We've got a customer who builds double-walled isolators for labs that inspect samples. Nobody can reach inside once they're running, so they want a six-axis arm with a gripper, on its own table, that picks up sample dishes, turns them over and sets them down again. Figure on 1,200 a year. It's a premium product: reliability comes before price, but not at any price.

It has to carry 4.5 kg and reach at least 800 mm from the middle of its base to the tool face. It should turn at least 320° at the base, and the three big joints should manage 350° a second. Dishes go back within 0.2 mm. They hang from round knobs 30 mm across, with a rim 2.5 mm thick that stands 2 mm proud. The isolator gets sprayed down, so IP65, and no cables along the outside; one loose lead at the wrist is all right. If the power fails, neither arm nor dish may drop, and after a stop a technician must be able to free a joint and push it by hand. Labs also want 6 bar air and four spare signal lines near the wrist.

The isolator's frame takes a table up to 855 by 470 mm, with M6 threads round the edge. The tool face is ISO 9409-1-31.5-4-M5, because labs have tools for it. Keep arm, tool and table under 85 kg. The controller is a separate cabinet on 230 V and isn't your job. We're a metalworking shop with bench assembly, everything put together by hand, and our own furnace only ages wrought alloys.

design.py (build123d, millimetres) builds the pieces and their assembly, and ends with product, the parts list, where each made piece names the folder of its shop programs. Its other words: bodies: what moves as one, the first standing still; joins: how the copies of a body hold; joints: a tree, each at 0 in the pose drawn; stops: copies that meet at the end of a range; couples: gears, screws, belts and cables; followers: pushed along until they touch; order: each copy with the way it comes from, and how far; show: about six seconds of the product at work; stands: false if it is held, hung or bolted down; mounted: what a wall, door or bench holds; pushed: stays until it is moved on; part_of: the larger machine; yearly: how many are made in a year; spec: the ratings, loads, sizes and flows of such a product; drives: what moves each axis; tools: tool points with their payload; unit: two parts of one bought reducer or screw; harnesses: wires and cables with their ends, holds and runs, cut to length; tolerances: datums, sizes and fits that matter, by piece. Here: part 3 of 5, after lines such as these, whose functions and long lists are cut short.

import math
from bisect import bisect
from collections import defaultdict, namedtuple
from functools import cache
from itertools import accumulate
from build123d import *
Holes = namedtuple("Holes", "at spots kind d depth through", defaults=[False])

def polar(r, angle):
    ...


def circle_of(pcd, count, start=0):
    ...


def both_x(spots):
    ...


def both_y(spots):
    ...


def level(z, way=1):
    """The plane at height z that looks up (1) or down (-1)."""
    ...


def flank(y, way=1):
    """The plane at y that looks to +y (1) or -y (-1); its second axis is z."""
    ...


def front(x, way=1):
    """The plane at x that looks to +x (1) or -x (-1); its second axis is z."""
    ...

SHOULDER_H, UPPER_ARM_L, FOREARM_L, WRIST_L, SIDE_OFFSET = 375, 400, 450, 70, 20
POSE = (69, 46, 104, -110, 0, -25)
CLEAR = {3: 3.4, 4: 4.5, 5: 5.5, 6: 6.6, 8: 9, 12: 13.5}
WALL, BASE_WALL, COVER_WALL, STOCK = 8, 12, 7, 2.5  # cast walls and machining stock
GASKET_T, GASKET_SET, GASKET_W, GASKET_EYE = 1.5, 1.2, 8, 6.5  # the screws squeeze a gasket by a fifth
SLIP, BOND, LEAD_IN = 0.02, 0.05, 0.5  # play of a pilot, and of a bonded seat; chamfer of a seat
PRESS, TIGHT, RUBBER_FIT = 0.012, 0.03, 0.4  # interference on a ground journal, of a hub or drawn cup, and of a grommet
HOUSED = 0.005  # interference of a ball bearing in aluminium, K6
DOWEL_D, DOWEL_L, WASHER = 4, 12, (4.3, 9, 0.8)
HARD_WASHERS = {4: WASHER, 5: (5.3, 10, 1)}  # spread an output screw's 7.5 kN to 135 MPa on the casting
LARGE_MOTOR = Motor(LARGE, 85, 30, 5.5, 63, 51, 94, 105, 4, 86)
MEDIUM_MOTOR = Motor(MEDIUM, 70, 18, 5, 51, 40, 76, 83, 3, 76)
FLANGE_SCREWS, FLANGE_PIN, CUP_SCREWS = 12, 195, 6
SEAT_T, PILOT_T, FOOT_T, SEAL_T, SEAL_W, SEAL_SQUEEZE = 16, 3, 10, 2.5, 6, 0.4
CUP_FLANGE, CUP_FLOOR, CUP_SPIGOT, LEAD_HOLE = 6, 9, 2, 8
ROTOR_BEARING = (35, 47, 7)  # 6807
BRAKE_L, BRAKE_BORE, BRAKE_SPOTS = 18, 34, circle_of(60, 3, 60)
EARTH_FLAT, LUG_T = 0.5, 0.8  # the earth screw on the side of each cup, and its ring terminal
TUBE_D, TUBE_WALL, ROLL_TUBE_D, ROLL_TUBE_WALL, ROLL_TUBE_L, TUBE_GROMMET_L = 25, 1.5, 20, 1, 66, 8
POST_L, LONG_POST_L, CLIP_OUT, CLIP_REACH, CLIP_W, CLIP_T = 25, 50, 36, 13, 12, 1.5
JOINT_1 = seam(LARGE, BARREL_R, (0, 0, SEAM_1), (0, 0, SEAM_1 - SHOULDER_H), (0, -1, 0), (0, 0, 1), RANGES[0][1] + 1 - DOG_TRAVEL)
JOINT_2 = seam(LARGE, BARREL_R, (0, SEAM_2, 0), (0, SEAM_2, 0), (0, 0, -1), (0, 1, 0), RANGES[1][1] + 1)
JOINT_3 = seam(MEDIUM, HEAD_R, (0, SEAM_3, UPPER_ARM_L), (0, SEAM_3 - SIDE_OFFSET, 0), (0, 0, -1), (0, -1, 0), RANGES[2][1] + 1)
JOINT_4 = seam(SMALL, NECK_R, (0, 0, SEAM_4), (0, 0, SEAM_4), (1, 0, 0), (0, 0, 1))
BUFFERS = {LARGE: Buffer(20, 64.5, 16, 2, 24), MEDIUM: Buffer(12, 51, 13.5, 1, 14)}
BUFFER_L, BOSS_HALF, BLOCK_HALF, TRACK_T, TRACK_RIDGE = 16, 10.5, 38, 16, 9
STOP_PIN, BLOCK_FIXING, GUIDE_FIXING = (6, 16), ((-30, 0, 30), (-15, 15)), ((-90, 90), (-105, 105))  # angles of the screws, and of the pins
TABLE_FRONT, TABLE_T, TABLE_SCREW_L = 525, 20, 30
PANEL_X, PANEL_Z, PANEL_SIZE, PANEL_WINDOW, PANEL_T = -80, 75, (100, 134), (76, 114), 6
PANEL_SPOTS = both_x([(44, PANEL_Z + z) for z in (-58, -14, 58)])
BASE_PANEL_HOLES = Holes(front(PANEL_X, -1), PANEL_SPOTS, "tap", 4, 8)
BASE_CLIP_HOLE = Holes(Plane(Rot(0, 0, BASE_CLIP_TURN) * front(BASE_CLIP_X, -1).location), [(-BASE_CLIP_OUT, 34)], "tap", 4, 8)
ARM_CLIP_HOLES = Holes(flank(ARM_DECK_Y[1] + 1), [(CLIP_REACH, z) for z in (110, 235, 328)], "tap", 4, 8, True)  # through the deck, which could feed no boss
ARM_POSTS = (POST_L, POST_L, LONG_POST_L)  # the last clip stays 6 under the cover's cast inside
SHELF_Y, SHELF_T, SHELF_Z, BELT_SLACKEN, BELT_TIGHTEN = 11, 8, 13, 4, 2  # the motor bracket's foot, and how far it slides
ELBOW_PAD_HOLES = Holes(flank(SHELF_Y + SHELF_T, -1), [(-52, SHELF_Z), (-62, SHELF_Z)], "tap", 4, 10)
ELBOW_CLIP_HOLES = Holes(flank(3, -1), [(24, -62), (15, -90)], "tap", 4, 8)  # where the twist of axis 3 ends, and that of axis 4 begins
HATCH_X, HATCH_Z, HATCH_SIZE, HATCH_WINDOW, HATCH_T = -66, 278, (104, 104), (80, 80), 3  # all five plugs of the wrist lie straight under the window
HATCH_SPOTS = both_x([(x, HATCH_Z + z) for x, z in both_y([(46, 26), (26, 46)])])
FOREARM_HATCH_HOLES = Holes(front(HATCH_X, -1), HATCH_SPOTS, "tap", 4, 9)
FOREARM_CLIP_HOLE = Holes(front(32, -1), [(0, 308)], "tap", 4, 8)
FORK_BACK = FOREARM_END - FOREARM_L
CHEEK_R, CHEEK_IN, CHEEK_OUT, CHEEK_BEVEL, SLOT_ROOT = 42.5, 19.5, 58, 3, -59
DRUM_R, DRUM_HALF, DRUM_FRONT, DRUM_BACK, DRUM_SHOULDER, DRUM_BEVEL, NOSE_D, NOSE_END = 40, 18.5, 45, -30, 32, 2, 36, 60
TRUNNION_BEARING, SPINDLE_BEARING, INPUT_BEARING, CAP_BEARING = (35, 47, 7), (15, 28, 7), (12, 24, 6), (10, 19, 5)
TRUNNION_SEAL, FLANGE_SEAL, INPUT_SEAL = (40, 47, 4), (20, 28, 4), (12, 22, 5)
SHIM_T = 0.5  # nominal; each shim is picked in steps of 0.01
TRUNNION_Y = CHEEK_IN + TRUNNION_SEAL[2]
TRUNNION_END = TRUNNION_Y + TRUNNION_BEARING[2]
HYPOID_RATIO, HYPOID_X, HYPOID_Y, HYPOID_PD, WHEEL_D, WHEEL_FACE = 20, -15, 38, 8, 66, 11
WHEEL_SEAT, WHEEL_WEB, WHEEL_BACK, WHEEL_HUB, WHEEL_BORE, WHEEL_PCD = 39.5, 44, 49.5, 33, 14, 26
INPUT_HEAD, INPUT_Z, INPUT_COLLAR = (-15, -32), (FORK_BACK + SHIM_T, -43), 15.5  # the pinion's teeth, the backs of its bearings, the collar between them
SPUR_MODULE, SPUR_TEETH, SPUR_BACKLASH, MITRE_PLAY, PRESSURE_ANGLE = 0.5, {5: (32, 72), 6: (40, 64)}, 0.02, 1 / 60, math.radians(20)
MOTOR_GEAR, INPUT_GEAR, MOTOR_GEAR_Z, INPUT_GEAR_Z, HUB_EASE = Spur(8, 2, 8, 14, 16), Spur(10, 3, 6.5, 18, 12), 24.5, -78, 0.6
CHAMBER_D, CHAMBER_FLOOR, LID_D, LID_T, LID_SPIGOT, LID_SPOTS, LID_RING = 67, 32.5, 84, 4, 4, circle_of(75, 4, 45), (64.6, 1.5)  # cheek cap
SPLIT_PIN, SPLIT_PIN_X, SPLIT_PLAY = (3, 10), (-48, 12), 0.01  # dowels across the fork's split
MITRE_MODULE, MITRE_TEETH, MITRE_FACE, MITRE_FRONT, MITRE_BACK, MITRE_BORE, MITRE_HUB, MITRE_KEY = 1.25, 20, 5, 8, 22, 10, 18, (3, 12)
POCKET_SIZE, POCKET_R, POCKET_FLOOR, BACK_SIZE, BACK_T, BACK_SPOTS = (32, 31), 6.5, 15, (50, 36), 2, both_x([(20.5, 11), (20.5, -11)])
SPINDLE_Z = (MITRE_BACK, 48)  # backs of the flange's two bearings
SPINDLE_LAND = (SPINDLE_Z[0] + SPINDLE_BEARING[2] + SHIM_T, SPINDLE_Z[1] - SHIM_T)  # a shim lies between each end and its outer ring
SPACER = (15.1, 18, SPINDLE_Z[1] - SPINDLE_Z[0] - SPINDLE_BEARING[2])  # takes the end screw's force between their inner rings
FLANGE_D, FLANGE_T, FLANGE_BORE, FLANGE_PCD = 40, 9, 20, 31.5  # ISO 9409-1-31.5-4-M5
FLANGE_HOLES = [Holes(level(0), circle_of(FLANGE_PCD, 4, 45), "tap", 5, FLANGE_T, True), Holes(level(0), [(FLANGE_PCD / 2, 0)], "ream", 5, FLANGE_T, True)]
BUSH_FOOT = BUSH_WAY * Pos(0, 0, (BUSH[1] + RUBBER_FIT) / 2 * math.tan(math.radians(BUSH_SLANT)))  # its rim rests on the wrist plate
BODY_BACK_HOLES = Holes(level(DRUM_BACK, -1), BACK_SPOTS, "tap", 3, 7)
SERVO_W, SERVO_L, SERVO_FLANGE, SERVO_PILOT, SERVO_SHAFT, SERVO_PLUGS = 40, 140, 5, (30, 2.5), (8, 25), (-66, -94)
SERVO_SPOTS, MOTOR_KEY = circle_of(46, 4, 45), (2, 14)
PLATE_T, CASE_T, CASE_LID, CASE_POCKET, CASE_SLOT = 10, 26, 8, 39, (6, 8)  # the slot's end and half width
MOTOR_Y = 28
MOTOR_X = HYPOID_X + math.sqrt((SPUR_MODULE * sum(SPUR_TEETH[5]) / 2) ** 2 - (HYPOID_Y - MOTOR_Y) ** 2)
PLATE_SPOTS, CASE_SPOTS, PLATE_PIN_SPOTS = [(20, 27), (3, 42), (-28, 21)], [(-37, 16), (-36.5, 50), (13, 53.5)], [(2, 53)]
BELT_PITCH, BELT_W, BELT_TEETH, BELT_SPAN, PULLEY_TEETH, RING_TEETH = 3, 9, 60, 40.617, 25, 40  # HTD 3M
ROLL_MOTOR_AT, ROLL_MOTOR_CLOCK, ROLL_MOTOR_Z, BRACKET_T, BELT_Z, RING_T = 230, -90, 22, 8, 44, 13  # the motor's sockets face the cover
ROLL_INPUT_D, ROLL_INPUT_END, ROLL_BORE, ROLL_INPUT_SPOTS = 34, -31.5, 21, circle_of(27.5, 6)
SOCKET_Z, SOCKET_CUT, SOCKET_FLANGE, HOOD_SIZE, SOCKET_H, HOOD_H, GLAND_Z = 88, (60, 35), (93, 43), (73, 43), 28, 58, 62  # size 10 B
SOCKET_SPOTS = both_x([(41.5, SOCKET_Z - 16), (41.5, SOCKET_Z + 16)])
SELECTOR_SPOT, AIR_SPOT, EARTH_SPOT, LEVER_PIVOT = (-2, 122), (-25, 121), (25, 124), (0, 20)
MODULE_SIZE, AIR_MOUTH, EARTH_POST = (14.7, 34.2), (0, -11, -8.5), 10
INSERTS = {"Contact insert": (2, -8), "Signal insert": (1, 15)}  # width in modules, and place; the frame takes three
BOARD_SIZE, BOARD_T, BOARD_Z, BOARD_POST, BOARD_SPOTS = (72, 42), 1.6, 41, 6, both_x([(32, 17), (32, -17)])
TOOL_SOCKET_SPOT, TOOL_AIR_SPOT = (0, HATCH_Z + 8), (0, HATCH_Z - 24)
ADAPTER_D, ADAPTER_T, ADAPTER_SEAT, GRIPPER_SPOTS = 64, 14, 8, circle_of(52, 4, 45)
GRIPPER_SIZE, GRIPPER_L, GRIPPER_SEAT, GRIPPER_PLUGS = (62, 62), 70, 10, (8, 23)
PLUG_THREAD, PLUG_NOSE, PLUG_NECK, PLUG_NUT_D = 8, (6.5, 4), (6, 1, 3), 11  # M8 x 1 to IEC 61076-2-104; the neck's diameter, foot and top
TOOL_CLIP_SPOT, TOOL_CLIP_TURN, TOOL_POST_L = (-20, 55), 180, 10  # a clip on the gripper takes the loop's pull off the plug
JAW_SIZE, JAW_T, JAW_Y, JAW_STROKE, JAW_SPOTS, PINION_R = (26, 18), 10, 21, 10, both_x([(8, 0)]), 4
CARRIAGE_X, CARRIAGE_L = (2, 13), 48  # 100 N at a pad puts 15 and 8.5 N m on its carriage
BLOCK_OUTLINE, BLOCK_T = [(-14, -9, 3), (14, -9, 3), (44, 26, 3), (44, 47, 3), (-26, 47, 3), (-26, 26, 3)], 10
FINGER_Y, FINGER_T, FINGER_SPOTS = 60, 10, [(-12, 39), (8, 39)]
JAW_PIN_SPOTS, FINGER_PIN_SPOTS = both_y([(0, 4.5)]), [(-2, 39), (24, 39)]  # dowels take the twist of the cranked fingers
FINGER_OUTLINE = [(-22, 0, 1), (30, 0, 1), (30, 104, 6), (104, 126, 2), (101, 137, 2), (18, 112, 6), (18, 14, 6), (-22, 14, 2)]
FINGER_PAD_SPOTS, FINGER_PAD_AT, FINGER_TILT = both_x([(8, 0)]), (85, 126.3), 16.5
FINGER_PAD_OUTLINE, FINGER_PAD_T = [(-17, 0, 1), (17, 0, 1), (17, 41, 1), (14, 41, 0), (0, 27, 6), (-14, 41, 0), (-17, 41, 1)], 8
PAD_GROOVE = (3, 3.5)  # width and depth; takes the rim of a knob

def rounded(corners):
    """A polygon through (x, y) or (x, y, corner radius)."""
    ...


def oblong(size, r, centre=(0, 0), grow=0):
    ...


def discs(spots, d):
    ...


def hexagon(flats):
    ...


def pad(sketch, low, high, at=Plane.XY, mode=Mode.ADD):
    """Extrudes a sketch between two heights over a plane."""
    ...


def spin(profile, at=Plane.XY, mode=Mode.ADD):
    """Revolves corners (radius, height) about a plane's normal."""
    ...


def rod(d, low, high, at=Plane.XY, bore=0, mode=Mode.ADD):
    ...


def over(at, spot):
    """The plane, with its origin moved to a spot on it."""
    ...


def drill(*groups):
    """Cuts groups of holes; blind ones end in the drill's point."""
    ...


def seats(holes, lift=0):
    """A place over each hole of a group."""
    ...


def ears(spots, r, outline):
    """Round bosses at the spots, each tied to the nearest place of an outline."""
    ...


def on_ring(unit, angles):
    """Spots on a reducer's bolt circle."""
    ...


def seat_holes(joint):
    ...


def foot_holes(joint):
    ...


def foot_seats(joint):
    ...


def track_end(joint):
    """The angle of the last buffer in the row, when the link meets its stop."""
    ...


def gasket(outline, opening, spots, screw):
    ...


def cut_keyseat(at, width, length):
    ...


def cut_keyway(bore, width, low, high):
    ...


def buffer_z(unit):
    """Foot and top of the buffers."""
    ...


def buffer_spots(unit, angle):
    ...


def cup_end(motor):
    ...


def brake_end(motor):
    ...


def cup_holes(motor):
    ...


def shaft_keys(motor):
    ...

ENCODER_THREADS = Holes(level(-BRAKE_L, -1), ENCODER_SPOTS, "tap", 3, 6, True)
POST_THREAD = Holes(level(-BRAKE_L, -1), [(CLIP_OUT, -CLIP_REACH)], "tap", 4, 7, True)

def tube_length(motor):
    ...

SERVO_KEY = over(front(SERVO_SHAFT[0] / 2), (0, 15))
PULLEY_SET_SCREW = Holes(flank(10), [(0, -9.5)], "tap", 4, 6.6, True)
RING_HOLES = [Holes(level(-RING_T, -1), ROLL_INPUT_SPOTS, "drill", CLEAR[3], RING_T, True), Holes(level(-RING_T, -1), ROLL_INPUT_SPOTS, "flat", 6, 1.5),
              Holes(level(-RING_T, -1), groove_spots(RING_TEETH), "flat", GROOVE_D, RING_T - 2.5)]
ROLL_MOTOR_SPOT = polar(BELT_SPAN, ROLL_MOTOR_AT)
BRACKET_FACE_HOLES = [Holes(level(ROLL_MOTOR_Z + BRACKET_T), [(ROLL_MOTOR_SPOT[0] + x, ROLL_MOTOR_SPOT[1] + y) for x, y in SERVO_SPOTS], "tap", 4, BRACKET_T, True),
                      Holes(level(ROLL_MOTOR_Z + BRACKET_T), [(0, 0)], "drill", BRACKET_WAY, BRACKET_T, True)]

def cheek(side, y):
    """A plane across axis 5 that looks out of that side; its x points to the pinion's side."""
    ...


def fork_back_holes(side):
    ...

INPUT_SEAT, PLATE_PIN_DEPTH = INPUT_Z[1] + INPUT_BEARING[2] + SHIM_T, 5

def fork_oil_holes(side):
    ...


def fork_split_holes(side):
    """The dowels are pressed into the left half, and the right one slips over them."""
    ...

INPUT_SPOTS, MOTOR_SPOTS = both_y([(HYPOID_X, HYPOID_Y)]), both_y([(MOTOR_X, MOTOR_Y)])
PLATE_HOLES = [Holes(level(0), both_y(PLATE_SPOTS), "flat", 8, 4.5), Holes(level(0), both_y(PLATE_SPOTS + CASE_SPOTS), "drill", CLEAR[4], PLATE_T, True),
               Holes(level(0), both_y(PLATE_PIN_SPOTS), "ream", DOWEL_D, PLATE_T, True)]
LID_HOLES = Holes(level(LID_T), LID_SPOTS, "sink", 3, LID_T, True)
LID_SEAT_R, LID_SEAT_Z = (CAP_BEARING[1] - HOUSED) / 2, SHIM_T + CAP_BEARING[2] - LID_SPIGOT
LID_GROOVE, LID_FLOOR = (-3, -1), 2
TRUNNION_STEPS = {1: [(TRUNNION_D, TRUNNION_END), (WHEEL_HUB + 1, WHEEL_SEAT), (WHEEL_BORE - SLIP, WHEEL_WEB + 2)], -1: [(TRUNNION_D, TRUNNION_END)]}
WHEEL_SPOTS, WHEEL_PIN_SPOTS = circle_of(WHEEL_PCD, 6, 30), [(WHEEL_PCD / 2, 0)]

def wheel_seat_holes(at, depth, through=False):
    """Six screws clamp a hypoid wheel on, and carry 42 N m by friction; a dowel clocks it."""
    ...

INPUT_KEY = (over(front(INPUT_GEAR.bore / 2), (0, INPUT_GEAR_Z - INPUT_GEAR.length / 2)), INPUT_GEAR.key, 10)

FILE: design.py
WHEEL_HOLES = [Holes(level(WHEEL_BACK), WHEEL_SPOTS, "flat", 7.5, 4), Holes(level(WHEEL_BACK), WHEEL_SPOTS, "drill", CLEAR[4], WHEEL_BACK - WHEEL_SEAT, True),
               Holes(level(WHEEL_BACK), WHEEL_PIN_SPOTS, "ream", DOWEL_D, WHEEL_BACK - WHEEL_SEAT, True)]


@cache
def make_hypoid_wheel():
    """Along axis 5 from the wrist's centre; its teeth look inward."""
    bore, hub, rim, seat, teeth = WHEEL_BORE / 2, WHEEL_HUB / 2, WHEEL_D / 2, WHEEL_SEAT + SHIM_T, HYPOID_Y + HYPOID_PD / 2 + 0.05
    with BuildPart() as wheel:
        spin([(bore, seat + 0.4), (bore + 0.4, seat), (hub, seat), (hub, WHEEL_WEB), (rim - WHEEL_FACE, WHEEL_WEB), (rim - WHEEL_FACE, teeth), (rim, teeth),
              (rim, WHEEL_BACK), (bore, WHEEL_BACK)])
        drill(*WHEEL_HOLES)
    return wheel.part


def make_wheel_shim():
    with BuildPart() as shim:
        pad(discs([(0, 0)], WHEEL_HUB + 1) - discs([(0, 0)], WHEEL_BORE + 0.5), 0, SHIM_T)
        pad(discs(WHEEL_SPOTS + WHEEL_PIN_SPOTS, CLEAR[4]), 0, SHIM_T, mode=Mode.SUBTRACT)
    return shim.part


def tooth_flank(teeth):
    """(radius, half angle of the tooth) along a spur gear's involute, from root to tip."""
    pitch_r = SPUR_MODULE * teeth / 2
    base = pitch_r * math.cos(PRESSURE_ANGLE)
    roll = lambda r: math.tan(math.acos(min(base / r, 1))) - math.acos(min(base / r, 1))
    half = math.pi / (2 * teeth) - SPUR_BACKLASH / (2 * pitch_r) + roll(pitch_r)
    return [(r, math.degrees(half - roll(r))) for r in (pitch_r + SPUR_MODULE * k for k in (-1.25, -0.7, 0, 0.5, 1))]


GEAR_SET_SCREW = Holes(flank(MOTOR_GEAR.hub / 2), [(0, -(MOTOR_GEAR.face + MOTOR_GEAR.length) / 2)], "tap", 3, 3.5, True)


def hub_profile(gear):
    """A cone eases the hub into the wheel, where the quench would crack a square corner."""
    return [(gear.hub / 2, -gear.length), (gear.hub / 2, -gear.face - HUB_EASE), (gear.hub / 2 + HUB_EASE / 2, -gear.face)]


def make_spur_gear(gear, teeth):
    flanks = [[polar(r, 360 * k / teeth + side * half) for r, half in tooth_flank(teeth)[::-side]] for k in range(teeth) for side in (-1, 1)]
    with BuildSketch() as outline:
        with BuildLine():
            for points, after in zip(flanks, flanks[1:] + flanks[:1]):
                Spline(*points)
                Line(points[-1], after[0])
        make_face()
    with BuildPart() as wheel:
        pad(outline.sketch, -gear.face, 0)
        spin([(0, -gear.length), *hub_profile(gear), (0, -gear.face)])
        rod(gear.bore, -gear.length, 0, mode=Mode.SUBTRACT)
        cut_keyway(gear.bore, gear.key, -gear.length, 0)
        if gear is MOTOR_GEAR:
            drill(GEAR_SET_SCREW)
    return wheel.part


def mitre_flank(cone):
    """(angle from the axis, half angle of the tooth) along a spherical involute, from root to tip."""
    base = math.asin(math.sin(math.pi / 4) * math.cos(PRESSURE_ANGLE))
    roll = lambda a: math.acos(math.cos(a) / math.cos(base)) / math.sin(base) - math.acos(math.tan(base) / math.tan(a)) if a > base else 0
    angles = [math.pi / 4 + math.atan(k * MITRE_MODULE / cone) for k in (-1.4, -1.1, -0.85, -0.65, -0.35, 0, 0.35, 0.7, 1)]
    return [(a, math.pi / (2 * MITRE_TEETH) - math.radians(MITRE_PLAY / 4) + roll(math.pi / 4) - roll(a)) for a in angles]


@cache
def make_mitre_gear():
    """The cone's apex at the origin, the hub toward +z; drawn as shimmed."""
    cone, lean = MITRE_MODULE * MITRE_TEETH / math.sqrt(2), math.sqrt(0.5)
    toe, root = 1 - MITRE_FACE / cone, ((cone - 1.25 * MITRE_MODULE) * lean, (cone + 1.25 * MITRE_MODULE) * lean)
    rays, sections = [[Vector(*polar(math.sin(a), side * math.degrees(half)), math.cos(a)) for a, half in mitre_flank(cone)] for side in (-1, 1)], []
    for reach in (toe * cone, cone):
        left, right = ([ray * (reach / (lean * (ray.X + ray.Z))) for ray in side] for side in rays)
        sections.append(Wire([Edge.make_spline(left), Edge.make_line(left[-1], right[-1]), Edge.make_spline(right[::-1]), Edge.make_line(right[0], left[0])]))
    tooth = Solid.make_loft(sections, ruled=True)
    with BuildPart() as gear:
        spin([(MITRE_BORE / 2, MITRE_FRONT), (7, MITRE_FRONT), (root[0] * (toe - 0.02), root[1] * (toe - 0.02)), (root[0] * 1.02, root[1] * 1.02),
              (MITRE_HUB / 2, POCKET_FLOOR), (MITRE_HUB / 2, MITRE_BACK), (MITRE_BORE / 2 + 0.3, MITRE_BACK), (MITRE_BORE / 2, MITRE_BACK - 0.3)])
        add([Rot(0, 0, 360 * k / MITRE_TEETH) * tooth for k in range(MITRE_TEETH)])
        cut_keyway(MITRE_BORE, MITRE_KEY[0], 0, MITRE_BACK)
    return gear.part


def mitre_seat(apex):
    """The end of a shaft under a mitre gear: its outline, keyseat and end screw. The press fit alone carries 20 N m, so the key is not hammered."""
    r, tail, neck = (MITRE_BORE + PRESS) / 2, apex + MITRE_FRONT + 0.3, apex + MITRE_BACK + 0.5
    journal = (SPINDLE_BEARING[0] + HOUSED) / 2
    return ([(r - 0.3, tail), (r, tail + 0.3), (r, neck), (journal - 0.4, neck), (journal, neck + 0.4)],
            (over(front(MITRE_BORE / 2), (0, (tail + neck) / 2)), *MITRE_KEY), Holes(level(tail, -1), [(0, 0)], "tap", 4, 12))


CROSS_SEAT, CROSS_KEY, CROSS_END_HOLE = mitre_seat(0)
CROSS_HEAD, CROSS_NECK = TRUNNION_END + 1, CHEEK_OUT - LID_T - LID_SPIGOT
CROSS_END = CROSS_NECK + SHIM_T + CAP_BEARING[2]
CROSS_INNER = [*CROSS_SEAT, (CROSS_SEAT[-1][0], MITRE_BACK + SPINDLE_BEARING[2]), (MITRE_HUB / 2, MITRE_BACK + SPINDLE_BEARING[2]), (MITRE_HUB / 2, CROSS_HEAD), (WHEEL_HUB / 2, CROSS_HEAD)]
CROSS_OUTER = [(CAP_BEARING[0] / 2 - 0.4, CROSS_END), (CAP_BEARING[0] / 2, CROSS_END - 0.4), (CAP_BEARING[0] / 2, CROSS_NECK), (WHEEL_BORE / 2 - 0.4, CROSS_NECK),
               ((WHEEL_BORE - SLIP) / 2, CROSS_NECK - 0.4), ((WHEEL_BORE - SLIP) / 2, WHEEL_SEAT), (WHEEL_HUB / 2, WHEEL_SEAT)]
CROSS_HOLES = wheel_seat_holes(level(WHEEL_SEAT), WHEEL_SEAT - CROSS_HEAD, True)


def make_cross_shaft():
    """Along axis 5, from the mitre gear to the cheek cap. Both its gears push it outward, against the shim at the cap's bearing."""
    with BuildPart() as shaft:
        spin([(0, CROSS_SEAT[0][1]), *CROSS_INNER, *CROSS_OUTER[::-1], (0, CROSS_END)])
        cut_keyseat(*CROSS_KEY)
        drill(CROSS_END_HOLE, *CROSS_HOLES)
    return shaft.part


FLANGE_SEAT, FLANGE_KEY, FLANGE_END_HOLE = mitre_seat(-WRIST_L)
FLANGE_TAIL, FLANGE_SHOULDER = FLANGE_SEAT[0][1], SPINDLE_Z[1] + SPINDLE_BEARING[2] - WRIST_L
FLANGE_TRACK = (FLANGE_SHOULDER + 0.8, -FLANGE_T)  # under the lip seal: induction hardened and plunge ground
FLANGE_STEM = [*FLANGE_SEAT, (FLANGE_SEAT[-1][0], FLANGE_SHOULDER), (FLANGE_SEAL[0] / 2 - LEAD_IN, FLANGE_SHOULDER), *((FLANGE_SEAL[0] / 2, z) for z in FLANGE_TRACK)]
FLANGE_RIM = [(FLANGE_D / 2 - 0.5, 0), ((FLANGE_D - SLIP) / 2, -0.5), ((FLANGE_D - SLIP) / 2, -FLANGE_T)]
FLANGE_RECESS = [(FLANGE_BORE / 2 + 0.4, 0), (FLANGE_BORE / 2, -0.4), (FLANGE_BORE / 2, -5)]


def make_flange():
    with BuildPart() as flange:
        spin([(0, FLANGE_TAIL), *FLANGE_STEM, *FLANGE_RIM[::-1], *FLANGE_RECESS, (0, FLANGE_RECESS[-1][1])])
        cut_keyseat(*FLANGE_KEY)
        drill(*FLANGE_HOLES, FLANGE_END_HOLE)
    return flange.part


# ==== Connector panel and forearm hatch
PANEL_HOLES = [Holes(level(PANEL_T), PANEL_SPOTS, "drill", CLEAR[4], PANEL_T, True), Holes(level(PANEL_T), [*SOCKET_SPOTS, EARTH_SPOT], "tap", 4, PANEL_T, True),
               Holes(level(PANEL_T), [SELECTOR_SPOT], "drill", 10, PANEL_T, True), Holes(level(PANEL_T), [AIR_SPOT], "drill", 10, PANEL_T, True),
               Holes(level(PANEL_T), [(x, BOARD_Z + y) for x, y in BOARD_SPOTS], "tap", 3, PANEL_T, True)]


def make_connector_panel():
    with BuildPart() as panel:
        pad(oblong(PANEL_SIZE, 8, (0, PANEL_Z)), 0, PANEL_T)
        pad(oblong(SOCKET_CUT, 4, (0, SOCKET_Z)), 0, PANEL_T, mode=Mode.SUBTRACT)
        drill(*PANEL_HOLES)
    return panel.part


def gasket_opening(size, z):
    return oblong([side - 2 * GASKET_W for side in size], 2, (0, z))


def make_panel_gasket():
    return gasket(oblong(PANEL_SIZE, 8, (0, PANEL_Z)), gasket_opening(PANEL_SIZE, PANEL_Z), PANEL_SPOTS, 4)


def make_forearm_cover():
    with BuildPart() as cover:
        pad(oblong(HATCH_SIZE, 10, (0, HATCH_Z)), 0, HATCH_T)
        pad(discs(HATCH_SPOTS, CLEAR[4]), 0, HATCH_T, mode=Mode.SUBTRACT)
        pad(discs([TOOL_SOCKET_SPOT, TOOL_AIR_SPOT], 10.3), 0, HATCH_T, mode=Mode.SUBTRACT)
    return cover.part


def make_forearm_gasket():
    return gasket(oblong(HATCH_SIZE, 10, (0, HATCH_Z)), gasket_opening(HATCH_SIZE, HATCH_Z), HATCH_SPOTS, 4)

def make_junction_board():
    with BuildPart() as board:
        pad(oblong(BOARD_SIZE, 3), 0, BOARD_T)
        pad(discs(BOARD_SPOTS, 3.2), 0, BOARD_T, mode=Mode.SUBTRACT)
    return board.part


def make_main_socket():
    with BuildPart() as socket:
        pad(oblong(SOCKET_FLANGE, 4), 0, 4)
        pad(oblong(HOOD_SIZE, 5), 4, SOCKET_H)
        pad(discs([LEVER_PIVOT], 5), -HOOD_SIZE[0] / 2 - 1.4, HOOD_SIZE[0] / 2 + 1.4, front(0))
        add([Pos(x, 0) * make_insert(modules) for modules, x in INSERTS.values()], mode=Mode.SUBTRACT)
        pad(discs([(x, z - SOCKET_Z) for x, z in SOCKET_SPOTS], CLEAR[4]), 0, 4, mode=Mode.SUBTRACT)
    return socket.part


def make_insert(modules):
    with BuildPart() as insert:
        pad(oblong((modules * MODULE_SIZE[0], MODULE_SIZE[1]), 0.2), 0, SOCKET_H)
    return insert.part


def make_hood():
    with BuildPart() as hood:
        pad(oblong(HOOD_SIZE, 5), SOCKET_H, SOCKET_H + HOOD_H)
        fillet(hood.edges().group_by(Axis.Z)[-1], 4)
        rod(36, 0, HOOD_SIZE[0] / 2 + 3, over(front(0), (0, GLAND_Z)))
    return hood.part


def make_hood_lever():
    """A stirrup that draws the hood onto the socket."""
    half = HOOD_SIZE[0] / 2
    with BuildPart() as lever:
        pad(rounded([(7, 14, 4), (7, 40, 4), (-24, 40, 4), (-30, 80, 6), (-60, 72, 8), (-66, 24, 10), (-24, 14, 4)]), -half - 1.4, half + 1.4, front(0))
        pad(oblong((2 * half, 56), 1), 0, 90, mode=Mode.SUBTRACT)
        pad(discs([LEVER_PIVOT], 5), -2 * half, 2 * half, front(0), Mode.SUBTRACT)
    return lever.part


def make_gland():
    with BuildPart() as gland:
        spin([(0, 0), (16, 0), (16, 28, 5), (0, 28)])
        pad(hexagon(34), 0, 6)
        pad(hexagon(34), 12, 22)
    return gland.part


@cache
def make_bulkhead(kind, wall):
    """A part that passes a 10 mm hole from behind and is drawn up by a nut onto its own sealing ring; z = 0 is the wall's inner face."""
    with BuildPart() as part:
        rod(10, 0, wall + 6)
        rod(14, {"selector": -12, "air": -14, "socket": -6}[kind], 0)
        if kind == "selector":
            rod(8, wall + 6, wall + 16)
            pad(oblong((10, 1.5), 0.2), wall + 14, wall + 16, mode=Mode.SUBTRACT)
        if kind == "air":
            rod(9, 0, -AIR_MOUTH[1], over(flank(0, -1), (0, AIR_MOUTH[2])))
            rod(3, -10, wall + 6, mode=Mode.SUBTRACT)
            rod(2, 0, -AIR_MOUTH[1], over(flank(0, -1), (0, AIR_MOUTH[2])), mode=Mode.SUBTRACT)
        if kind == "socket":
            rod(PLUG_NOSE[0], wall + 6 - PLUG_NOSE[1], wall + 6, mode=Mode.SUBTRACT)
    return part.part


@cache
def make_panel_nut():
    with BuildPart() as nut:
        pad(hexagon(13), 0, 3)
        rod(10, 0, 3, mode=Mode.SUBTRACT)
    return nut.part


@cache
def make_angle_plug():
    """M8, its mouth on z = 0 and its cable toward +x."""
    with BuildPart() as plug:
        (d, foot, top), collar = PLUG_NECK, PLUG_THREAD / 2 - 0.3
        spin([(0, 0), (collar, 0), (collar, foot), (d / 2, foot), (d / 2, top + 0.1), (5.5, top + 0.1), (5.5, 18, 3), (0, 18)])
        rod(PLUG_NOSE[0], -PLUG_NOSE[1], 0)
        rod(8, 0, 18, over(front(0), (0, 11)))
    return plug.part


def make_plug_nut(cap=False):
    """The fluted nut that draws a plug's collar onto its socket; shut, the cap of a free socket."""
    d, foot, top = PLUG_NECK
    with BuildPart() as nut:
        pad(discs([(0, 0)], PLUG_NUT_D) - discs(circle_of(PLUG_NUT_D + 0.6, 12), 1.4), -PLUG_NOSE[1], top)
        rod(PLUG_THREAD, -PLUG_NOSE[1], 0 if cap else foot, mode=Mode.SUBTRACT)
        if not cap:
            rod(d + 0.1, foot, top, mode=Mode.SUBTRACT)
    return nut.part


# ==== Tool
ADAPTER_HOLES = [Holes(level(ADAPTER_T), FLANGE_HOLES[0].spots, "flat", 10, ADAPTER_T - ADAPTER_SEAT), Holes(level(ADAPTER_SEAT), FLANGE_HOLES[0].spots, "drill", CLEAR[5], ADAPTER_SEAT, True),
                 Holes(level(ADAPTER_T), GRIPPER_SPOTS, "tap", 4, ADAPTER_T, True), Holes(level(ADAPTER_T), FLANGE_HOLES[1].spots, "ream", 5, ADAPTER_T, True)]
ADAPTER_OUTSIDE = [(FLANGE_BORE / 2 - 0.5, -4), ((FLANGE_BORE - SLIP) / 2, -3.5), ((FLANGE_BORE - SLIP) / 2, 0), (ADAPTER_D / 2 - 0.8, 0), (ADAPTER_D / 2, 0.8), (ADAPTER_D / 2, ADAPTER_T)]
ADAPTER_RECESS = [(8.4, ADAPTER_T), (8, ADAPTER_T - 0.4), (8, ADAPTER_T - 3)]
GRIPPER_HOLES = [Holes(level(GRIPPER_SEAT), GRIPPER_SPOTS, "drill", CLEAR[4], GRIPPER_SEAT, True), Holes(level(GRIPPER_L), GRIPPER_SPOTS, "flat", 7.5, GRIPPER_L - GRIPPER_SEAT)]
GRIPPER_SOCKETS = [over(flank(GRIPPER_SIZE[1] / 2 + PLUG_NOSE[1] + 1), (0, z)) for z in GRIPPER_PLUGS]
GRIPPER_CLIP_HOLE = Holes(flank(GRIPPER_SIZE[1] / 2), [TOOL_CLIP_SPOT], "tap", 4, 7, True)
JAW_THREADS = Holes(level(JAW_T), JAW_SPOTS, "tap", 4, 8, True)
BLOCK_HOLES = [Holes(level(BLOCK_T), JAW_SPOTS + FINGER_SPOTS, "drill", CLEAR[4], BLOCK_T, True), Holes(level(BLOCK_T), JAW_PIN_SPOTS + FINGER_PIN_SPOTS, "ream", DOWEL_D, BLOCK_T, True)]
FINGER_PAD_PLACE = Pos(*FINGER_PAD_AT) * Rot(0, 0, FINGER_TILT)
FINGER_HOLES = [Holes(level(FINGER_T / 2), [tuple((FINGER_PAD_PLACE * Pos(*spot)).position)[:2] for spot in FINGER_PAD_SPOTS], "sink", 3, FINGER_T, True),
                Holes(flank(0, -1), [(x, 0) for x, _ in FINGER_SPOTS], "tap", 4, FINGER_OUTLINE[-1][1], True), Holes(flank(0, -1), [(x, 0) for x, _ in FINGER_PIN_SPOTS], "ream", DOWEL_D, DOWEL_L / 2),
                Holes(level(FINGER_T / 2), [FINGER_PAD_AT], "ream", DOWEL_D, FINGER_T, True)]
FINGER_BACK_SINKS = Holes(level(-FINGER_T / 2, -1), [(x, -y) for x, y in FINGER_HOLES[0].spots], "sink", 3, FINGER_T, True)  # so that one finger serves either side
FINGER_PAD_HOLES = Holes(flank(0, -1), FINGER_PAD_SPOTS, "tap", 3, 8)
FINGER_PAD_PIN = Holes(flank(0, -1), [(0, 0)], "ream", DOWEL_D, DOWEL_L / 2)


def make_adapter():
    with BuildPart() as adapter:
        spin([(0, -4), *ADAPTER_OUTSIDE, *ADAPTER_RECESS, (0, ADAPTER_RECESS[-1][1])])
        drill(*ADAPTER_HOLES)
    return adapter.part


def jaw_slide(play):
    """Across a jaw's carriage, which runs on crossed rollers in a vee on each side."""
    (inner, outer), vee = CARRIAGE_X, [(0, 0.1), (0, -2.5), (1.5, -4), (0, -5.5), (0, -8 - play)]
    return rounded([(inner - play + deep, z) for deep, z in vee] + [(outer + play - deep, z) for deep, z in vee[::-1]])


def make_gripper():
    with BuildPart() as body:
        pad(oblong(GRIPPER_SIZE, 3), 0, GRIPPER_L)
        pad(oblong(GRIPPER_SIZE, 3, grow=1) - oblong(GRIPPER_SIZE, 3, grow=-0.5), 14, 14.6, mode=Mode.SUBTRACT)  # seam of its electronics' cover
        ties = both_x(both_y([(GRIPPER_SIZE[0] / 2 - 3, GRIPPER_SIZE[1] / 2 - 3)]))
        pad(ears(ties, 3.2, discs([(0, 0)], 100)), 3, GRIPPER_L, mode=Mode.SUBTRACT)  # a tie screw lies open in each corner
        pad(discs(ties, 3), 3, GRIPPER_L - 6)
        pad(discs(ties, 7), GRIPPER_L - 6, GRIPPER_L - 3)
        pad(discs(ties, 5.5), GRIPPER_L - 3, GRIPPER_L)
        rod(2 * ADAPTER_RECESS[-1][0] - SLIP, -2.5, 0)
        for socket in GRIPPER_SOCKETS:
            rod(PLUG_THREAD, -PLUG_NOSE[1] - 2, 0, socket)
            rod(PLUG_NOSE[0], -PLUG_NOSE[1], 0, socket, mode=Mode.SUBTRACT)
        for side in (1, -1):
            face = front(side * GRIPPER_SIZE[0] / 2, side)
            pad(oblong((38, 0.6), 0.2, (0, 48)) + discs([(0, 36)], 3), -0.5, 0, face, Mode.SUBTRACT)  # edge of the guide's cover, and a lamp
            pad(Pos(0, GRIPPER_L) * jaw_slide(0.04), -40, 40, flank(0, side), Mode.SUBTRACT)
            pad(oblong((4.4, GRIPPER_SIZE[1] - 1.6), 0.2, (side * (PINION_R + 2.1), 0)), GRIPPER_L - 14.1, GRIPPER_L - 8, mode=Mode.SUBTRACT)
        spin(pinion_profile(0.04), level(GRIPPER_L), Mode.SUBTRACT)
        drill(*GRIPPER_HOLES, GRIPPER_CLIP_HOLE)
    return body.part


def pinion_profile(play):
    return [(0, -9), (PINION_R + play, -9), (PINION_R + play, play - 22), (11 + play, play - 22), (11 + play, -50 - play), (0, -50 - play)]


def make_gripper_rotor():
    """The gripper's motor, with the pinion between the two racks."""
    with BuildPart() as rotor:
        spin(pinion_profile(0))
    return rotor.part


@cache
def make_jaw():
    with BuildPart() as jaw:
        pad(oblong(JAW_SIZE, 1), 0.6, JAW_T)
        pad(oblong((CARRIAGE_X[1] - CARRIAGE_X[0] - 2, JAW_SIZE[1] - 2), 1, (sum(CARRIAGE_X) / 2, 0)), 0, 0.6)
        pad(jaw_slide(0), -JAW_SIZE[1] / 2, CARRIAGE_L - JAW_SIZE[1] / 2, flank(0, -1))  # carriage and rack pass under the other jaw
        pad(oblong((4, CARRIAGE_L), 0.2, (PINION_R + 2.1, (JAW_SIZE[1] - CARRIAGE_L) / 2)), -14, -8)
        drill(JAW_THREADS, Holes(level(JAW_T), JAW_PIN_SPOTS, "ream", DOWEL_D, DOWEL_L / 2, True))
    return jaw.part


@cache
def make_jaw_block():
    with BuildPart() as block:
        pad(rounded(BLOCK_OUTLINE), 0, BLOCK_T)
        drill(*BLOCK_HOLES)
    return block.part


@cache
def make_finger():
    with BuildPart() as finger:
        pad(rounded(FINGER_OUTLINE), -FINGER_T / 2, FINGER_T / 2)
        drill(*FINGER_HOLES, FINGER_BACK_SINKS)
    return finger.part


def pad_groove():
    """The vee, sunk by the groove's depth and drawn on past the pad's sides."""
    (half, mouth, _), (_, root, r) = FINGER_PAD_OUTLINE[3:5]
    low, high = root - PAD_GROOVE[1], root - PAD_GROOVE[1] + 3 * (mouth - root)
    return rounded([(0, low, r + 1), (3 * half, high), (-3 * half, high)])


@cache
def make_finger_pad():
    """Its vee centres the knob of a sample dish, which hangs by its rim in the groove. With 100 N a jaw, the square vee holds 300 N sideways."""
    with BuildPart() as vee:
        pad(rounded(FINGER_PAD_OUTLINE), -FINGER_PAD_T / 2, FINGER_PAD_T / 2)
        pad(pad_groove(), -PAD_GROOVE[0] / 2, PAD_GROOVE[0] / 2, mode=Mode.SUBTRACT)
        drill(FINGER_PAD_HOLES, FINGER_PAD_PIN)
    return vee.part


BASE = Pos(0, 0, TABLE_SCREW_L) * Rot(0, 0, -90)
SHOULDER = BASE * Pos(0, 0, SHOULDER_H) * Rot(0, 0, POSE[0])
ARM = SHOULDER * Rot(0, POSE[1], 0)
ELBOW = ARM * Pos(0, SIDE_OFFSET, UPPER_ARM_L) * Rot(0, POSE[2], 0)
FOREARM = ELBOW * Rot(0, 0, POSE[3])
FORK = FOREARM * Pos(0, 0, FOREARM_L)
WRIST = FORK * Rot(0, POSE[4], 0)
TOOL = WRIST * Pos(0, 0, WRIST_L) * Rot(0, 0, POSE[5])
LINKS = [("base", BASE), ("shoulder", SHOULDER), ("upper arm", ARM), ("elbow", ELBOW), ("forearm", FOREARM), ("wrist", WRIST), ("flange", TOOL)]
MAIN_JOINTS = {1: (JOINT_1, "Large", LARGE_MOTOR), 2: (JOINT_2, "Large", LARGE_MOTOR), 3: (JOINT_3, "Medium", MEDIUM_MOTOR), 4: (JOINT_4, "Small", None)}
CASTINGS = ["Base-1", "Shoulder-1", "Upper arm-1", "Elbow-1", "Forearm-1"]
DRIVE = {n: LINKS[n - 1][1] * joint.seat.location for n, (joint, _, _) in MAIN_JOINTS.items()}
PANEL = BASE * BASE_PANEL_HOLES.at.offset(GASKET_SET).location
SOCKET = PANEL * Pos(0, SOCKET_Z, PANEL_T)
BOARD = PANEL * Pos(0, BOARD_Z, -BOARD_POST) * Rot(0, 180, 0)
HATCH = FOREARM * FOREARM_HATCH_HOLES.at.offset(GASKET_SET).location
PLATE = FORK * level(FORK_BACK - PLATE_T, -1).location
SERVO = {4: ELBOW * Pos(*ROLL_MOTOR_SPOT, ROLL_MOTOR_Z) * Rot(0, 0, ROLL_MOTOR_CLOCK),
         **{n: FORK * Pos(*spot, FORK_BACK - PLATE_T - CASE_T) * Rot(0, 0, 180) for n, spot in zip((5, 6), MOTOR_SPOTS)}}
INPUT = {n: FORK * Pos(*spot) for n, spot in zip((5, 6), INPUT_SPOTS)}
WRIST_AXES = {5: (1, "Tilt", "Left fork half"), 6: (-1, "Turn", "Right fork half")}
MESH_ANGLE = math.degrees(math.atan2(MOTOR_Y - HYPOID_Y, MOTOR_X - HYPOID_X))
CROSS = WRIST * cheek(-1, 0).location * Rot(0, 0, 180 / MITRE_TEETH - POSE[5])
TOOL_PLUG = TOOL * Pos(0, 0, ADAPTER_T) * GRIPPER_SOCKETS[0].location * Rot(0, 0, 90)
TOOL_POST = TOOL * Pos(0, 0, ADAPTER_T) * seats(GRIPPER_CLIP_HOLE)[0]
TOOL_CLIP = TOOL_POST * Pos(0, 0, TOOL_POST_L) * Rot(0, 0, TOOL_CLIP_TURN)
GLAND = SOCKET * over(front(HOOD_SIZE[0] / 2 + 3), (0, GLAND_Z)).location
FLIP, DOWN = Rot(180, 0, 0), (0, 0, -1)

# ==== Order of assembly: each step places its copies and notes their body and joins
PLACES, BODIES, JOINS = defaultdict(list), defaultdict(list), []


def point(frame, *xyz):
    return [round(v, 3) for v in (frame * Pos(*xyz)).position]


def heading(frame, *xyz):
    return [round(v, 6) for v in ((frame * Pos(*xyz)).position - frame.position).normalized()]


def fit(piece, body, places, way=(0, 0, 1), travel=25, join=None):
    """Puts copies in, coming from a way in their own coordinates. join: the copy that they are joined to, and how."""
    places, names = places if isinstance(places, list) else [places], []
    for place in places:
        PLACES[piece].append(place)
        names.append(last(piece))
    BODIES[body] += names
    JOINS.extend([name, *join] for name in names if join)
    return {"put": names, "from": heading(places[0], *way), "travel": travel}


def last(piece):
    return f"{piece}-{len(PLACES[piece])}"


def led(step, frame, *moves):
    """The step, led out of its place by several straight moves in a frame."""
    return {"put": step["put"], "path": [[round(v * Vector(*move).length, 3) for v in heading(frame, *move)] for move in moves]}


def together(*steps):
    return {**steps[0], "put": [name for step in steps for name in step["put"]]}


def group(name, steps, frame, way=(0, 0, 1), travel=100):
    return [{"group": name, "steps": steps}, {"put": ["@" + name], "from": heading(frame, *way), "travel": travel}]


def on(frame, holes, lift=0):
    return [frame * place for place in seats(holes, lift)]


def bearing(name, place, fixed, turning, way=(0, 0, 1), travel=60, seated="press"):
    """fixed, turning: body and copy that take the outer and the inner ring. seated: the outer ring's join."""
    return together(fit(name + " outer ring", fixed[0], place, way, travel, (fixed[1], seated)), fit(name + " inner ring", turning[0], place, join=(turning[1], "press")))


def reducer_steps(n):
    (joint, size, motor), at = MAIN_JOINTS[n], DRIVE[n]
    mouth, (grommet, length) = at * Pos(0, 0, joint.reducer.out_z), ("Tube grommet", tube_length(motor)) if motor else ("Small tube grommet", ROLL_TUBE_L)
    return [together(fit(f"{size} reducer housing", LINKS[n - 1][0], at), fit(f"{size} reducer output", LINKS[n][0], LINKS[n][1] * joint.foot.location),
                     fit(f"{size} reducer input", f"input {n}", at * Rot(0, 0, ROLL_MOTOR_AT * (n == 4)))),
            fit(f"{size} guide tube", LINKS[n][0], mouth, travel=150, join=(last(f"{size} reducer output"), "glue")),
            *(fit(grommet, LINKS[n][0], place, join=(last(f"{size} guide tube"), "press")) for place in (mouth, mouth * Pos(0, 0, -length) * FLIP))]


def cartridge_steps(n):
    """The bearing is pressed on by its inner ring, with the shaft's free end on the anvil; only then does the motor go onto its reducer. The brake's hub slips on warm."""
    (_, size, motor), at, fixed, turning = MAIN_JOINTS[n], DRIVE[n], LINKS[n - 1][0], f"input {n}"
    drive_key, brake_key = (at * key.location for key in shaft_keys(motor))
    brake, encoder = at * Pos(0, 0, cup_end(motor)), at * Pos(0, 0, brake_end(motor))
    rotor = [fit(f"{size} rotor shaft", turning, at), fit(f"{size} rotor", turning, at, travel=70, join=(last(f"{size} rotor shaft"), "glue")),
             fit("Shaft key", turning, drive_key, join=(last(f"{size} rotor shaft"), "press"))]
    stator = [fit(f"{size} motor cup", fixed, at), fit(f"{size} lead grommet", fixed, on(at, cup_holes(motor)[2]), join=(last(f"{size} motor cup"), "press")),
              bearing("Rotor bearing", brake * Pos(0, 0, CUP_FLOOR - ROTOR_BEARING[2]), (fixed, last(f"{size} motor cup")), (turning, last(f"{size} rotor shaft")), seated="glue"),
              together(fit(f"{size} stator", fixed, at, travel=60, join=(last(f"{size} motor cup"), "glue")), fit(f"{size} windings", fixed, at))]
    return [*reducer_steps(n), *group(f"motor {n}", [*rotor, *group(f"stator {n}", stator, at, DOWN)], at, DOWN, 120),
            fit(f"{size} cup screw", fixed, on(at, cup_holes(motor)[0])),
            fit("Shaft key", turning, brake_key, join=(last(f"{size} rotor shaft"), "press")),
            together(fit(f"{size} brake", fixed, brake, DOWN, 40), fit(f"{size} brake disc", turning, brake, join=(last(f"{size} rotor shaft"), "press"))),
            fit("Brake screw", fixed, on(at, cup_holes(motor)[1], BRAKE_L - 4)),
            together(fit("Encoder", fixed, encoder, DOWN), fit("Encoder disc", turning, encoder, join=(last(f"{size} rotor shaft"), "glue"))),
            fit("Earth screw", fixed, on(at, cup_holes(motor)[-1], LUG_T)),
            fit("Encoder screw", fixed, on(brake, ENCODER_THREADS, 3))]


# The trunk's holds: clip, body and place. Each screw faces a cover's opening, and is set after the trunk is drawn through.
SHOULDER_POST = on(DRIVE[2] * Pos(0, 0, cup_end(LARGE_MOTOR)), POST_THREAD)[0]
TRUNK_CLIPS = {"clip 1": ("Wide cable clip", "base", on(BASE, BASE_CLIP_HOLE)[0] * Rot(0, 0, 180)), "clip 2": ("Wide cable clip", "shoulder", SHOULDER_POST * Pos(0, 0, LONG_POST_L)),
               **{f"arm {k + 1}": ("Cable clip" if k < 2 else "Elbow cable clip", "upper arm", on(ARM, ARM_CLIP_HOLES, post)[k] * Rot(0, 0, 90)) for k, post in enumerate(ARM_POSTS)},
               "elbow 1": ("Elbow cable clip", "elbow", on(ELBOW, ELBOW_CLIP_HOLES, LONG_POST_L)[0] * Rot(0, 0, 90)),
               "elbow 2": ("Narrow cable clip", "elbow", on(ELBOW, ELBOW_CLIP_HOLES)[1] * Rot(0, 0, 90)),
               "forearm": ("Narrow cable clip", "forearm", on(FOREARM, FOREARM_CLIP_HOLE, LONG_POST_L)[0] * Rot(0, 0, 90))}


def clip_steps(clip, body, place):
    step = fit(clip, body, place, travel=12)
    return [led(step, BASE, (-34, -20, 8), (-15, 0, 12), (-60, 0, 0)) if body == "base" else step, fit("Clip screw", body, place * Pos(0, 0, CLIP_T))]


def stop_steps(n, fixing):
    (joint, size, _), body, at = MAIN_JOINTS[n], LINKS[n - 1][0], DRIVE[n]
    unit, foot = joint.reducer, buffer_z(joint.reducer)[0]
    screws, pins = (on_ring(unit, angles) for angles in fixing)
    block = "Dog guide" if n == 1 else f"{size} stop block"
    steps = [fit("Stop pin", body, [at * Pos(*spot, unit.flange_t - STOP_PIN[1] / 2) for spot in pins], join=(last(f"{size} reducer housing"), "press")),
             fit(block, body, at), fit(f"{size} stop screw", body, [at * Pos(*spot, unit.flange_t + unit.screw) for spot in screws], travel=40)]
    if n == 1:
        block, body = "Stop dog", "stop dog"
        steps.append(fit(block, body, at))
    return [*steps, fit(f"{size} stop buffer", body, [at * Pos(*spot, foot) for spot in buffer_spots(unit, BUFFERS[unit].at)], join=(last(block), "glue"))]


def diamond_pin(body, frame, hole, casting):
    """Pressed into a casting, with its lands along the bolt circle."""
    (x, y), = hole.spots
    return fit("Diamond pin", body, on(frame, hole)[0] * Rot(0, 0, math.degrees(math.atan2(y, x))), join=(casting, "press"))


def drive_steps(n, steps):
    """A drive goes into its housing, and is pinned, screwed down, given its stop and sealed."""
    (joint, size, _), (body, frame) = MAIN_JOINTS[n], LINKS[n - 1]
    (screws, dowel), fixing = seat_holes(joint), GUIDE_FIXING if n == 1 else BLOCK_FIXING
    taken = [angle % 360 for angle in fixing[0] if joint.stop]
    ring = [place for k, place in enumerate(on(frame, screws, joint.reducer.flange_t)) if 360 * k / FLANGE_SCREWS not in taken]
    return [diamond_pin(body, frame, dowel, CASTINGS[n - 1]), *group(f"drive {n}", steps, DRIVE[n], travel=180),
            fit(f"{size} flange screw", body, ring, travel=40), *(stop_steps(n, fixing) if joint.stop else []),
            fit(f"{size} face seal", body, DRIVE[n] * Pos(0, 0, joint.reducer.out_z - PILOT_T - SEAL_T), join=(CASTINGS[n - 1], "glue"))]


def link_steps(n):
    """A link gets its pin at the bench, so that no press bears on the output bearing, and goes onto the output of drive n."""
    (joint, size, _), (body, frame), (name, travel) = MAIN_JOINTS[n], LINKS[n], ("Forearm", 300) if n == 4 else ("Output", 22)
    foot, link = frame * joint.foot.location, [fit(CASTINGS[n][:-2], body, frame, tuple(joint.foot.z_dir), 60), diamond_pin(body, frame, foot_holes(joint)[1], CASTINGS[n])]
    if joint.stop and BUFFERS[joint.reducer].row > 1:
        ends = [foot * Pos(*spot, joint.reducer.out_z - PILOT_T + TRACK_T - BUFFER_L) for spot in buffer_spots(joint.reducer, track_end(joint))]
        link.append(fit(f"{size} stop buffer", body, ends, DOWN, join=(CASTINGS[n], "glue")))
    return [*group(body, link, foot, travel=60), fit(f"{name} washer", body, on(frame, foot_seats(joint), -STOCK), travel=travel),
            fit(f"{name} screw", body, on(frame, foot_seats(joint), HARD_WASHERS[joint.reducer.out_screw][2] - STOCK), travel=travel)]


def servo_steps(n, turn):
    rotor = SERVO[n] * Rot(0, 0, turn)
    return [together(fit("Servo motor", LINKS[min(n - 1, 4)][0], SERVO[n]), fit("Servo rotor", f"motor {n}", rotor)),
            fit("Motor key", f"motor {n}", rotor * SERVO_KEY.location, join=(last("Servo rotor"), "press"))]


def motor_screws(n, body):
    return fit("Motor screw", body, [SERVO[n] * Pos(*spot, -SERVO_FLANGE) * FLIP for spot in SERVO_SPOTS])


def roll_drive_steps():
    ring, turn = DRIVE[4] * Pos(0, 0, ROLL_INPUT_END) * Rot(0, 0, ROLL_MOTOR_AT), ROLL_MOTOR_AT - ROLL_MOTOR_CLOCK
    pulley = SERVO[4] * Pos(0, 0, BELT_Z - ROLL_MOTOR_Z) * Rot(0, 0, turn)
    reducer = [*reducer_steps(4), fit("Ring pulley", "input 4", ring, DOWN), fit("Pulley screw", "input 4", on(ring, RING_HOLES[1], -RING_HOLES[1].depth))]
    motor = [fit("Motor bracket", "elbow", ELBOW), fit("Small tube grommet", "elbow", on(ELBOW, BRACKET_FACE_HOLES[1]), join=("Motor bracket-1", "press")),
             *group("motor 4", servo_steps(4, turn), ELBOW, DOWN, 50), motor_screws(4, "elbow"),
             fit("Motor pulley", "motor 4", pulley), fit("Set screw", "motor 4", on(pulley, PULLEY_SET_SCREW, -1))]
    aside, motor_in = group("roll motor", motor, ELBOW)
    # The belt is hung on the ring pulley first; the motor's pulley then enters its loop from behind.
    return [*drive_steps(4, reducer), led(fit("Belt", "elbow", ELBOW * Pos(0, 0, BELT_Z) * Rot(0, 0, ROLL_MOTOR_AT)), ELBOW, (0, 0, -30), (0, -100, 0)),
            aside, led(motor_in, ELBOW, (0, 0, -BELT_W - 1.5), (0, -100, 0)),
            fit("Bracket washer", "elbow", on(ELBOW, ELBOW_PAD_HOLES, SHELF_T)), fit("Bracket screw", "elbow", on(ELBOW, ELBOW_PAD_HOLES, SHELF_T + WASHER[2]))]


def end_screw_steps(body, place):
    """A washer and a screw on the end of a shaft that looks to -z."""
    return [fit("End washer", body, place * FLIP, travel=50), fit("End screw", body, place * FLIP * Pos(0, 0, 1), travel=60)]


def wheel_dowel(body, at, shaft):
    """Pressed in while the shaft is still bare."""
    return fit("Dowel", body, at * Pos(*WHEEL_PIN_SPOTS[0], WHEEL_SEAT - DOWEL_L / 2), join=(shaft, "press"))


def wrist_body_steps():
    """Land, spacer and bearings are gauged first. The rear shim then sets the mitre gear's mesh, and the front one a preload of 0.01."""
    centre, housing = TOOL * Pos(0, 0, -WRIST_L), ("wrist", "Wrist body-1")
    spindle = [fit("Flange", "flange", TOOL), fit("Gear key", "flange", TOOL * FLANGE_KEY[0].location, join=("Flange-1", "press"))]
    return [fit("Wrist body", "wrist", WRIST), wheel_dowel("wrist", WRIST * cheek(1, 0).location, housing[1]),
            *(fit("Seal sleeve", "wrist", WRIST * cheek(side, DRUM_HALF).location, travel=35, join=(housing[1], "press")) for side in TRUNNION_STEPS),
            fit("Spindle shim", "wrist", WRIST * Pos(0, 0, SPINDLE_LAND[0] - SHIM_T), DOWN, 70),
            bearing("Spindle bearing", WRIST * Pos(0, 0, SPINDLE_Z[0]), housing, ("flange", "Flange-1"), DOWN, 70),
            fit("Bearing spacer", "flange", WRIST * Pos(0, 0, SPINDLE_Z[1] - SPACER[2]), travel=45), fit("Spindle shim", "wrist", WRIST * Pos(0, 0, SPINDLE_LAND[1])),
            bearing("Spindle bearing", WRIST * Pos(0, 0, SPINDLE_Z[1]), housing, ("flange", "Flange-1")),
            fit("Flange seal", "wrist", WRIST * Pos(0, 0, NOSE_END - 0.4) * FLIP, DOWN, join=(housing[1], "press")), *group("spindle", spindle, TOOL, travel=70),
            fit("Mitre gear", "flange", centre, DOWN, 60, ("Flange-1", "press")), *end_screw_steps("flange", centre * Pos(0, 0, MITRE_FRONT)),
            *cross_shaft_steps(),
            fit("Body gasket", "wrist", WRIST * BODY_BACK_HOLES.at.location), fit("Body cover", "wrist", WRIST * BODY_BACK_HOLES.at.offset(GASKET_SET).location),
            fit("Body screw", "wrist", on(WRIST, BODY_BACK_HOLES, GASKET_SET + BACK_T))]


def cross_shaft_steps():
    """Bearing and gear are pressed on at the bench; the whole is then pushed through the warmed hollow trunnion into mesh."""
    body, pressed = "cross shaft", ("Cross shaft-1", "press")
    return group(body, [fit("Cross shaft", body, CROSS), wheel_dowel(body, CROSS, pressed[0]),
                        bearing("Cross bearing", CROSS * Pos(0, 0, MITRE_BACK), ("wrist", "Wrist body-1"), (body, pressed[0]), DOWN),
                        fit("Gear key", body, CROSS * CROSS_KEY[0].location, join=pressed), fit("Mitre gear", body, CROSS, DOWN, join=pressed),
                        *end_screw_steps(body, CROSS * Pos(0, 0, MITRE_FRONT))], CROSS, travel=40)


def fork_steps(n):
    side, _, name = WRIST_AXES[n]
    out, half = FORK * cheek(side, 0).location, name + "-1"
    steps = [fit(name, "forearm", FORK), fit("Trunnion shim", "forearm", out * Pos(0, 0, TRUNNION_END), DOWN, 40),
             bearing("Trunnion bearing", out * Pos(0, 0, TRUNNION_Y), ("forearm", half), ("wrist", "Wrist body-1"), DOWN),
             fit("Trunnion seal", "forearm", out * Pos(0, 0, CHEEK_IN - 0.3), DOWN, join=(half, "press")),
             fit("Plate dowel", "forearm", on(FORK, fork_back_holes(side)[-1], -PLATE_PIN_DEPTH), join=(half, "press"))]
    if side > 0:
        steps.append(fit("Split dowel", "forearm", on(FORK, fork_split_holes(side), -SPLIT_PIN[1] / 2), join=(half, "press")))
    return group(name.lower(), steps, out, travel=60)


def input_frame(n):
    """The hypoid pinion, turned so that a tooth of its spur gear points at the motor."""
    return INPUT[n] * Rot(0, 0, WRIST_AXES[n][0] * MESH_ANGLE)


def pinion_steps(n):
    """The front shim sets the contact pattern, the rear one the preload."""
    (_, name, half), at, body = WRIST_AXES[n], input_frame(n), f"input {n}"
    shaft = [fit(f"{name} pinion", body, at),
             *(bearing("Input bearing", at * Pos(0, 0, z), ("forearm", half + "-1"), (body, f"{name} pinion-1"), way) for z, way in zip(INPUT_Z, (DOWN, (0, 0, 1))))]
    return [fit("Input shim", "forearm", at * Pos(0, 0, INPUT_SEAT - SHIM_T), DOWN, 40), *group(f"pinion {n}", shaft, FORK, DOWN, 60),
            fit("Input shim", "forearm", at * Pos(0, 0, FORK_BACK), DOWN, 40)]

def wheel_steps(n):
    (side, name, _), out = WRIST_AXES[n], FORK * cheek(WRIST_AXES[n][0], 0).location
    body, shaft, at = ("wrist", "Wrist body-1", WRIST * cheek(1, 0).location) if n == 5 else ("cross shaft", "Cross shaft-1", CROSS)
    seat, lid = at * Pos(0, 0, WHEEL_SEAT), out * Pos(0, 0, CHEEK_OUT - LID_T)
    steps = [fit("Wheel shim", body, seat), fit(f"{name} wheel", body, at),
             fit("Wheel screw", body, on(at, WHEEL_HOLES[0], -WHEEL_HOLES[0].depth))]
    cap = [fit("Cheek cap", "forearm", lid), fit("Cap O-ring", "forearm", lid * Pos(0, 0, sum(LID_GROOVE) / 2), DOWN)]
    if n == 6:
        steps.append(fit("Mitre shim", body, at * Pos(0, 0, CROSS_NECK)))
        cap.append(bearing("Cap bearing", lid * Pos(0, 0, LID_SEAT_Z - CAP_BEARING[2]), ("forearm", last("Cheek cap")), (body, shaft), DOWN))
    return [*steps, *group(f"cheek cap {n}", cap, out, travel=20), fit("Cheek screw", "forearm", on(lid, LID_HOLES)),
            *(fit("Oil plug", "forearm", on(FORK, port, -1)) for port in fork_oil_holes(side))]


def input_gear_steps(n):
    name, at, body = WRIST_AXES[n][1], input_frame(n), f"input {n}"
    return [fit("Shaft key", body, at * INPUT_KEY[0].location, travel=10, join=(f"{name} pinion-1", "press")), fit(f"{name} gear", body, at * Pos(0, 0, INPUT_GEAR_Z), DOWN),
            *end_screw_steps(body, at * Pos(0, 0, INPUT_GEAR_Z - INPUT_GEAR.length))]


def wrist_motor_steps(n):
    (side, name, _), body = WRIST_AXES[n], f"motor {n}"
    turn = side * MESH_ANGLE + 180 / SPUR_TEETH[n][0]
    gear = SERVO[n] * Pos(0, 0, MOTOR_GEAR_Z) * Rot(0, 0, turn)
    motor = [*servo_steps(n, turn), fit(f"{name} motor gear", body, gear), fit("Gear set screw", body, on(gear, GEAR_SET_SCREW))]
    return [*group(body, motor, FORK, DOWN, 40), motor_screws(n, "forearm")]


def wrist_steps():
    both = lambda steps_of: [step for n in WRIST_AXES for step in steps_of(n)]
    seals = [at * Pos(0, 0, FORK_BACK - PLATE_T) for at in INPUT.values()]
    return [*wrist_body_steps(), *both(fork_steps), *both(pinion_steps),
            fit("Cable bush", "forearm", FORK * BUSH_FOOT, DOWN, join=("Left fork half-1", "press")),
            *group("wrist plate", [fit("Wrist plate", "forearm", PLATE), fit("Input seal", "forearm", seals, DOWN, join=("Wrist plate-1", "press"))], PLATE, travel=30),
            fit("Plate screw", "forearm", on(PLATE, PLATE_HOLES[0], -PLATE_HOLES[0].depth)), *both(wheel_steps), *both(input_gear_steps),
            fit("Gear case", "forearm", PLATE, travel=30), fit("Case screw", "forearm", [PLATE * Pos(*spot, CASE_T) for spot in both_y(CASE_SPOTS)], travel=50),
            *both(wrist_motor_steps)]


def bulkhead_steps(piece, body, frame, spot, wall):
    return [fit(piece, body, frame * Pos(*spot), DOWN, 30), fit("Panel nut", body, frame * Pos(*spot, wall))]


def panel_steps():
    panel = [fit("Connector panel", "base", PANEL), together(fit("Main socket", "base", SOCKET), fit("Hood lever", "base", SOCKET, join=("Main socket-1", "press")),
                                                             *(fit(name, "base", SOCKET * Pos(x, 0), join=("Main socket-1", "press")) for name, (_, x) in INSERTS.items())),
             fit("Socket screw", "base", [PANEL * Pos(*spot, PANEL_T + 4) for spot in SOCKET_SPOTS]),
             *bulkhead_steps("Brake selector", "base", PANEL, SELECTOR_SPOT, PANEL_T), *bulkhead_steps("Air inlet", "base", PANEL, AIR_SPOT, PANEL_T),
             fit("Earth stud", "base", PANEL * Pos(*EARTH_SPOT, PANEL_T)), fit("Earth screw", "base", PANEL * Pos(*EARTH_SPOT, PANEL_T + EARTH_POST + LUG_T)),
             fit("Board post", "base", [BOARD * Pos(*spot, -BOARD_POST) for spot in BOARD_SPOTS]),
             fit("Junction board", "base", BOARD), fit("Board screw", "base", [BOARD * Pos(*spot, BOARD_T) for spot in BOARD_SPOTS])]
    return [fit("Panel gasket", "base", PANEL * Pos(0, 0, -GASKET_SET)), *group("panel", panel, PANEL, travel=45),
            fit("Panel screw", "base", on(BASE, BASE_PANEL_HOLES, GASKET_SET + PANEL_T))]


def hatch_steps():
    hatch = [fit("Forearm cover", "forearm", HATCH), *bulkhead_steps("Tool socket", "forearm", HATCH, TOOL_SOCKET_SPOT, HATCH_T),
             *bulkhead_steps("Air outlet", "forearm", HATCH * Pos(*TOOL_AIR_SPOT) * Rot(0, 0, 210), (0, 0), HATCH_T)]
    return [fit("Forearm gasket", "forearm", HATCH * Pos(0, 0, -GASKET_SET)), *group("hatch", hatch, HATCH, travel=45),
            fit("Hatch screw", "forearm", on(FOREARM, FOREARM_HATCH_HOLES, GASKET_SET + HATCH_T))]
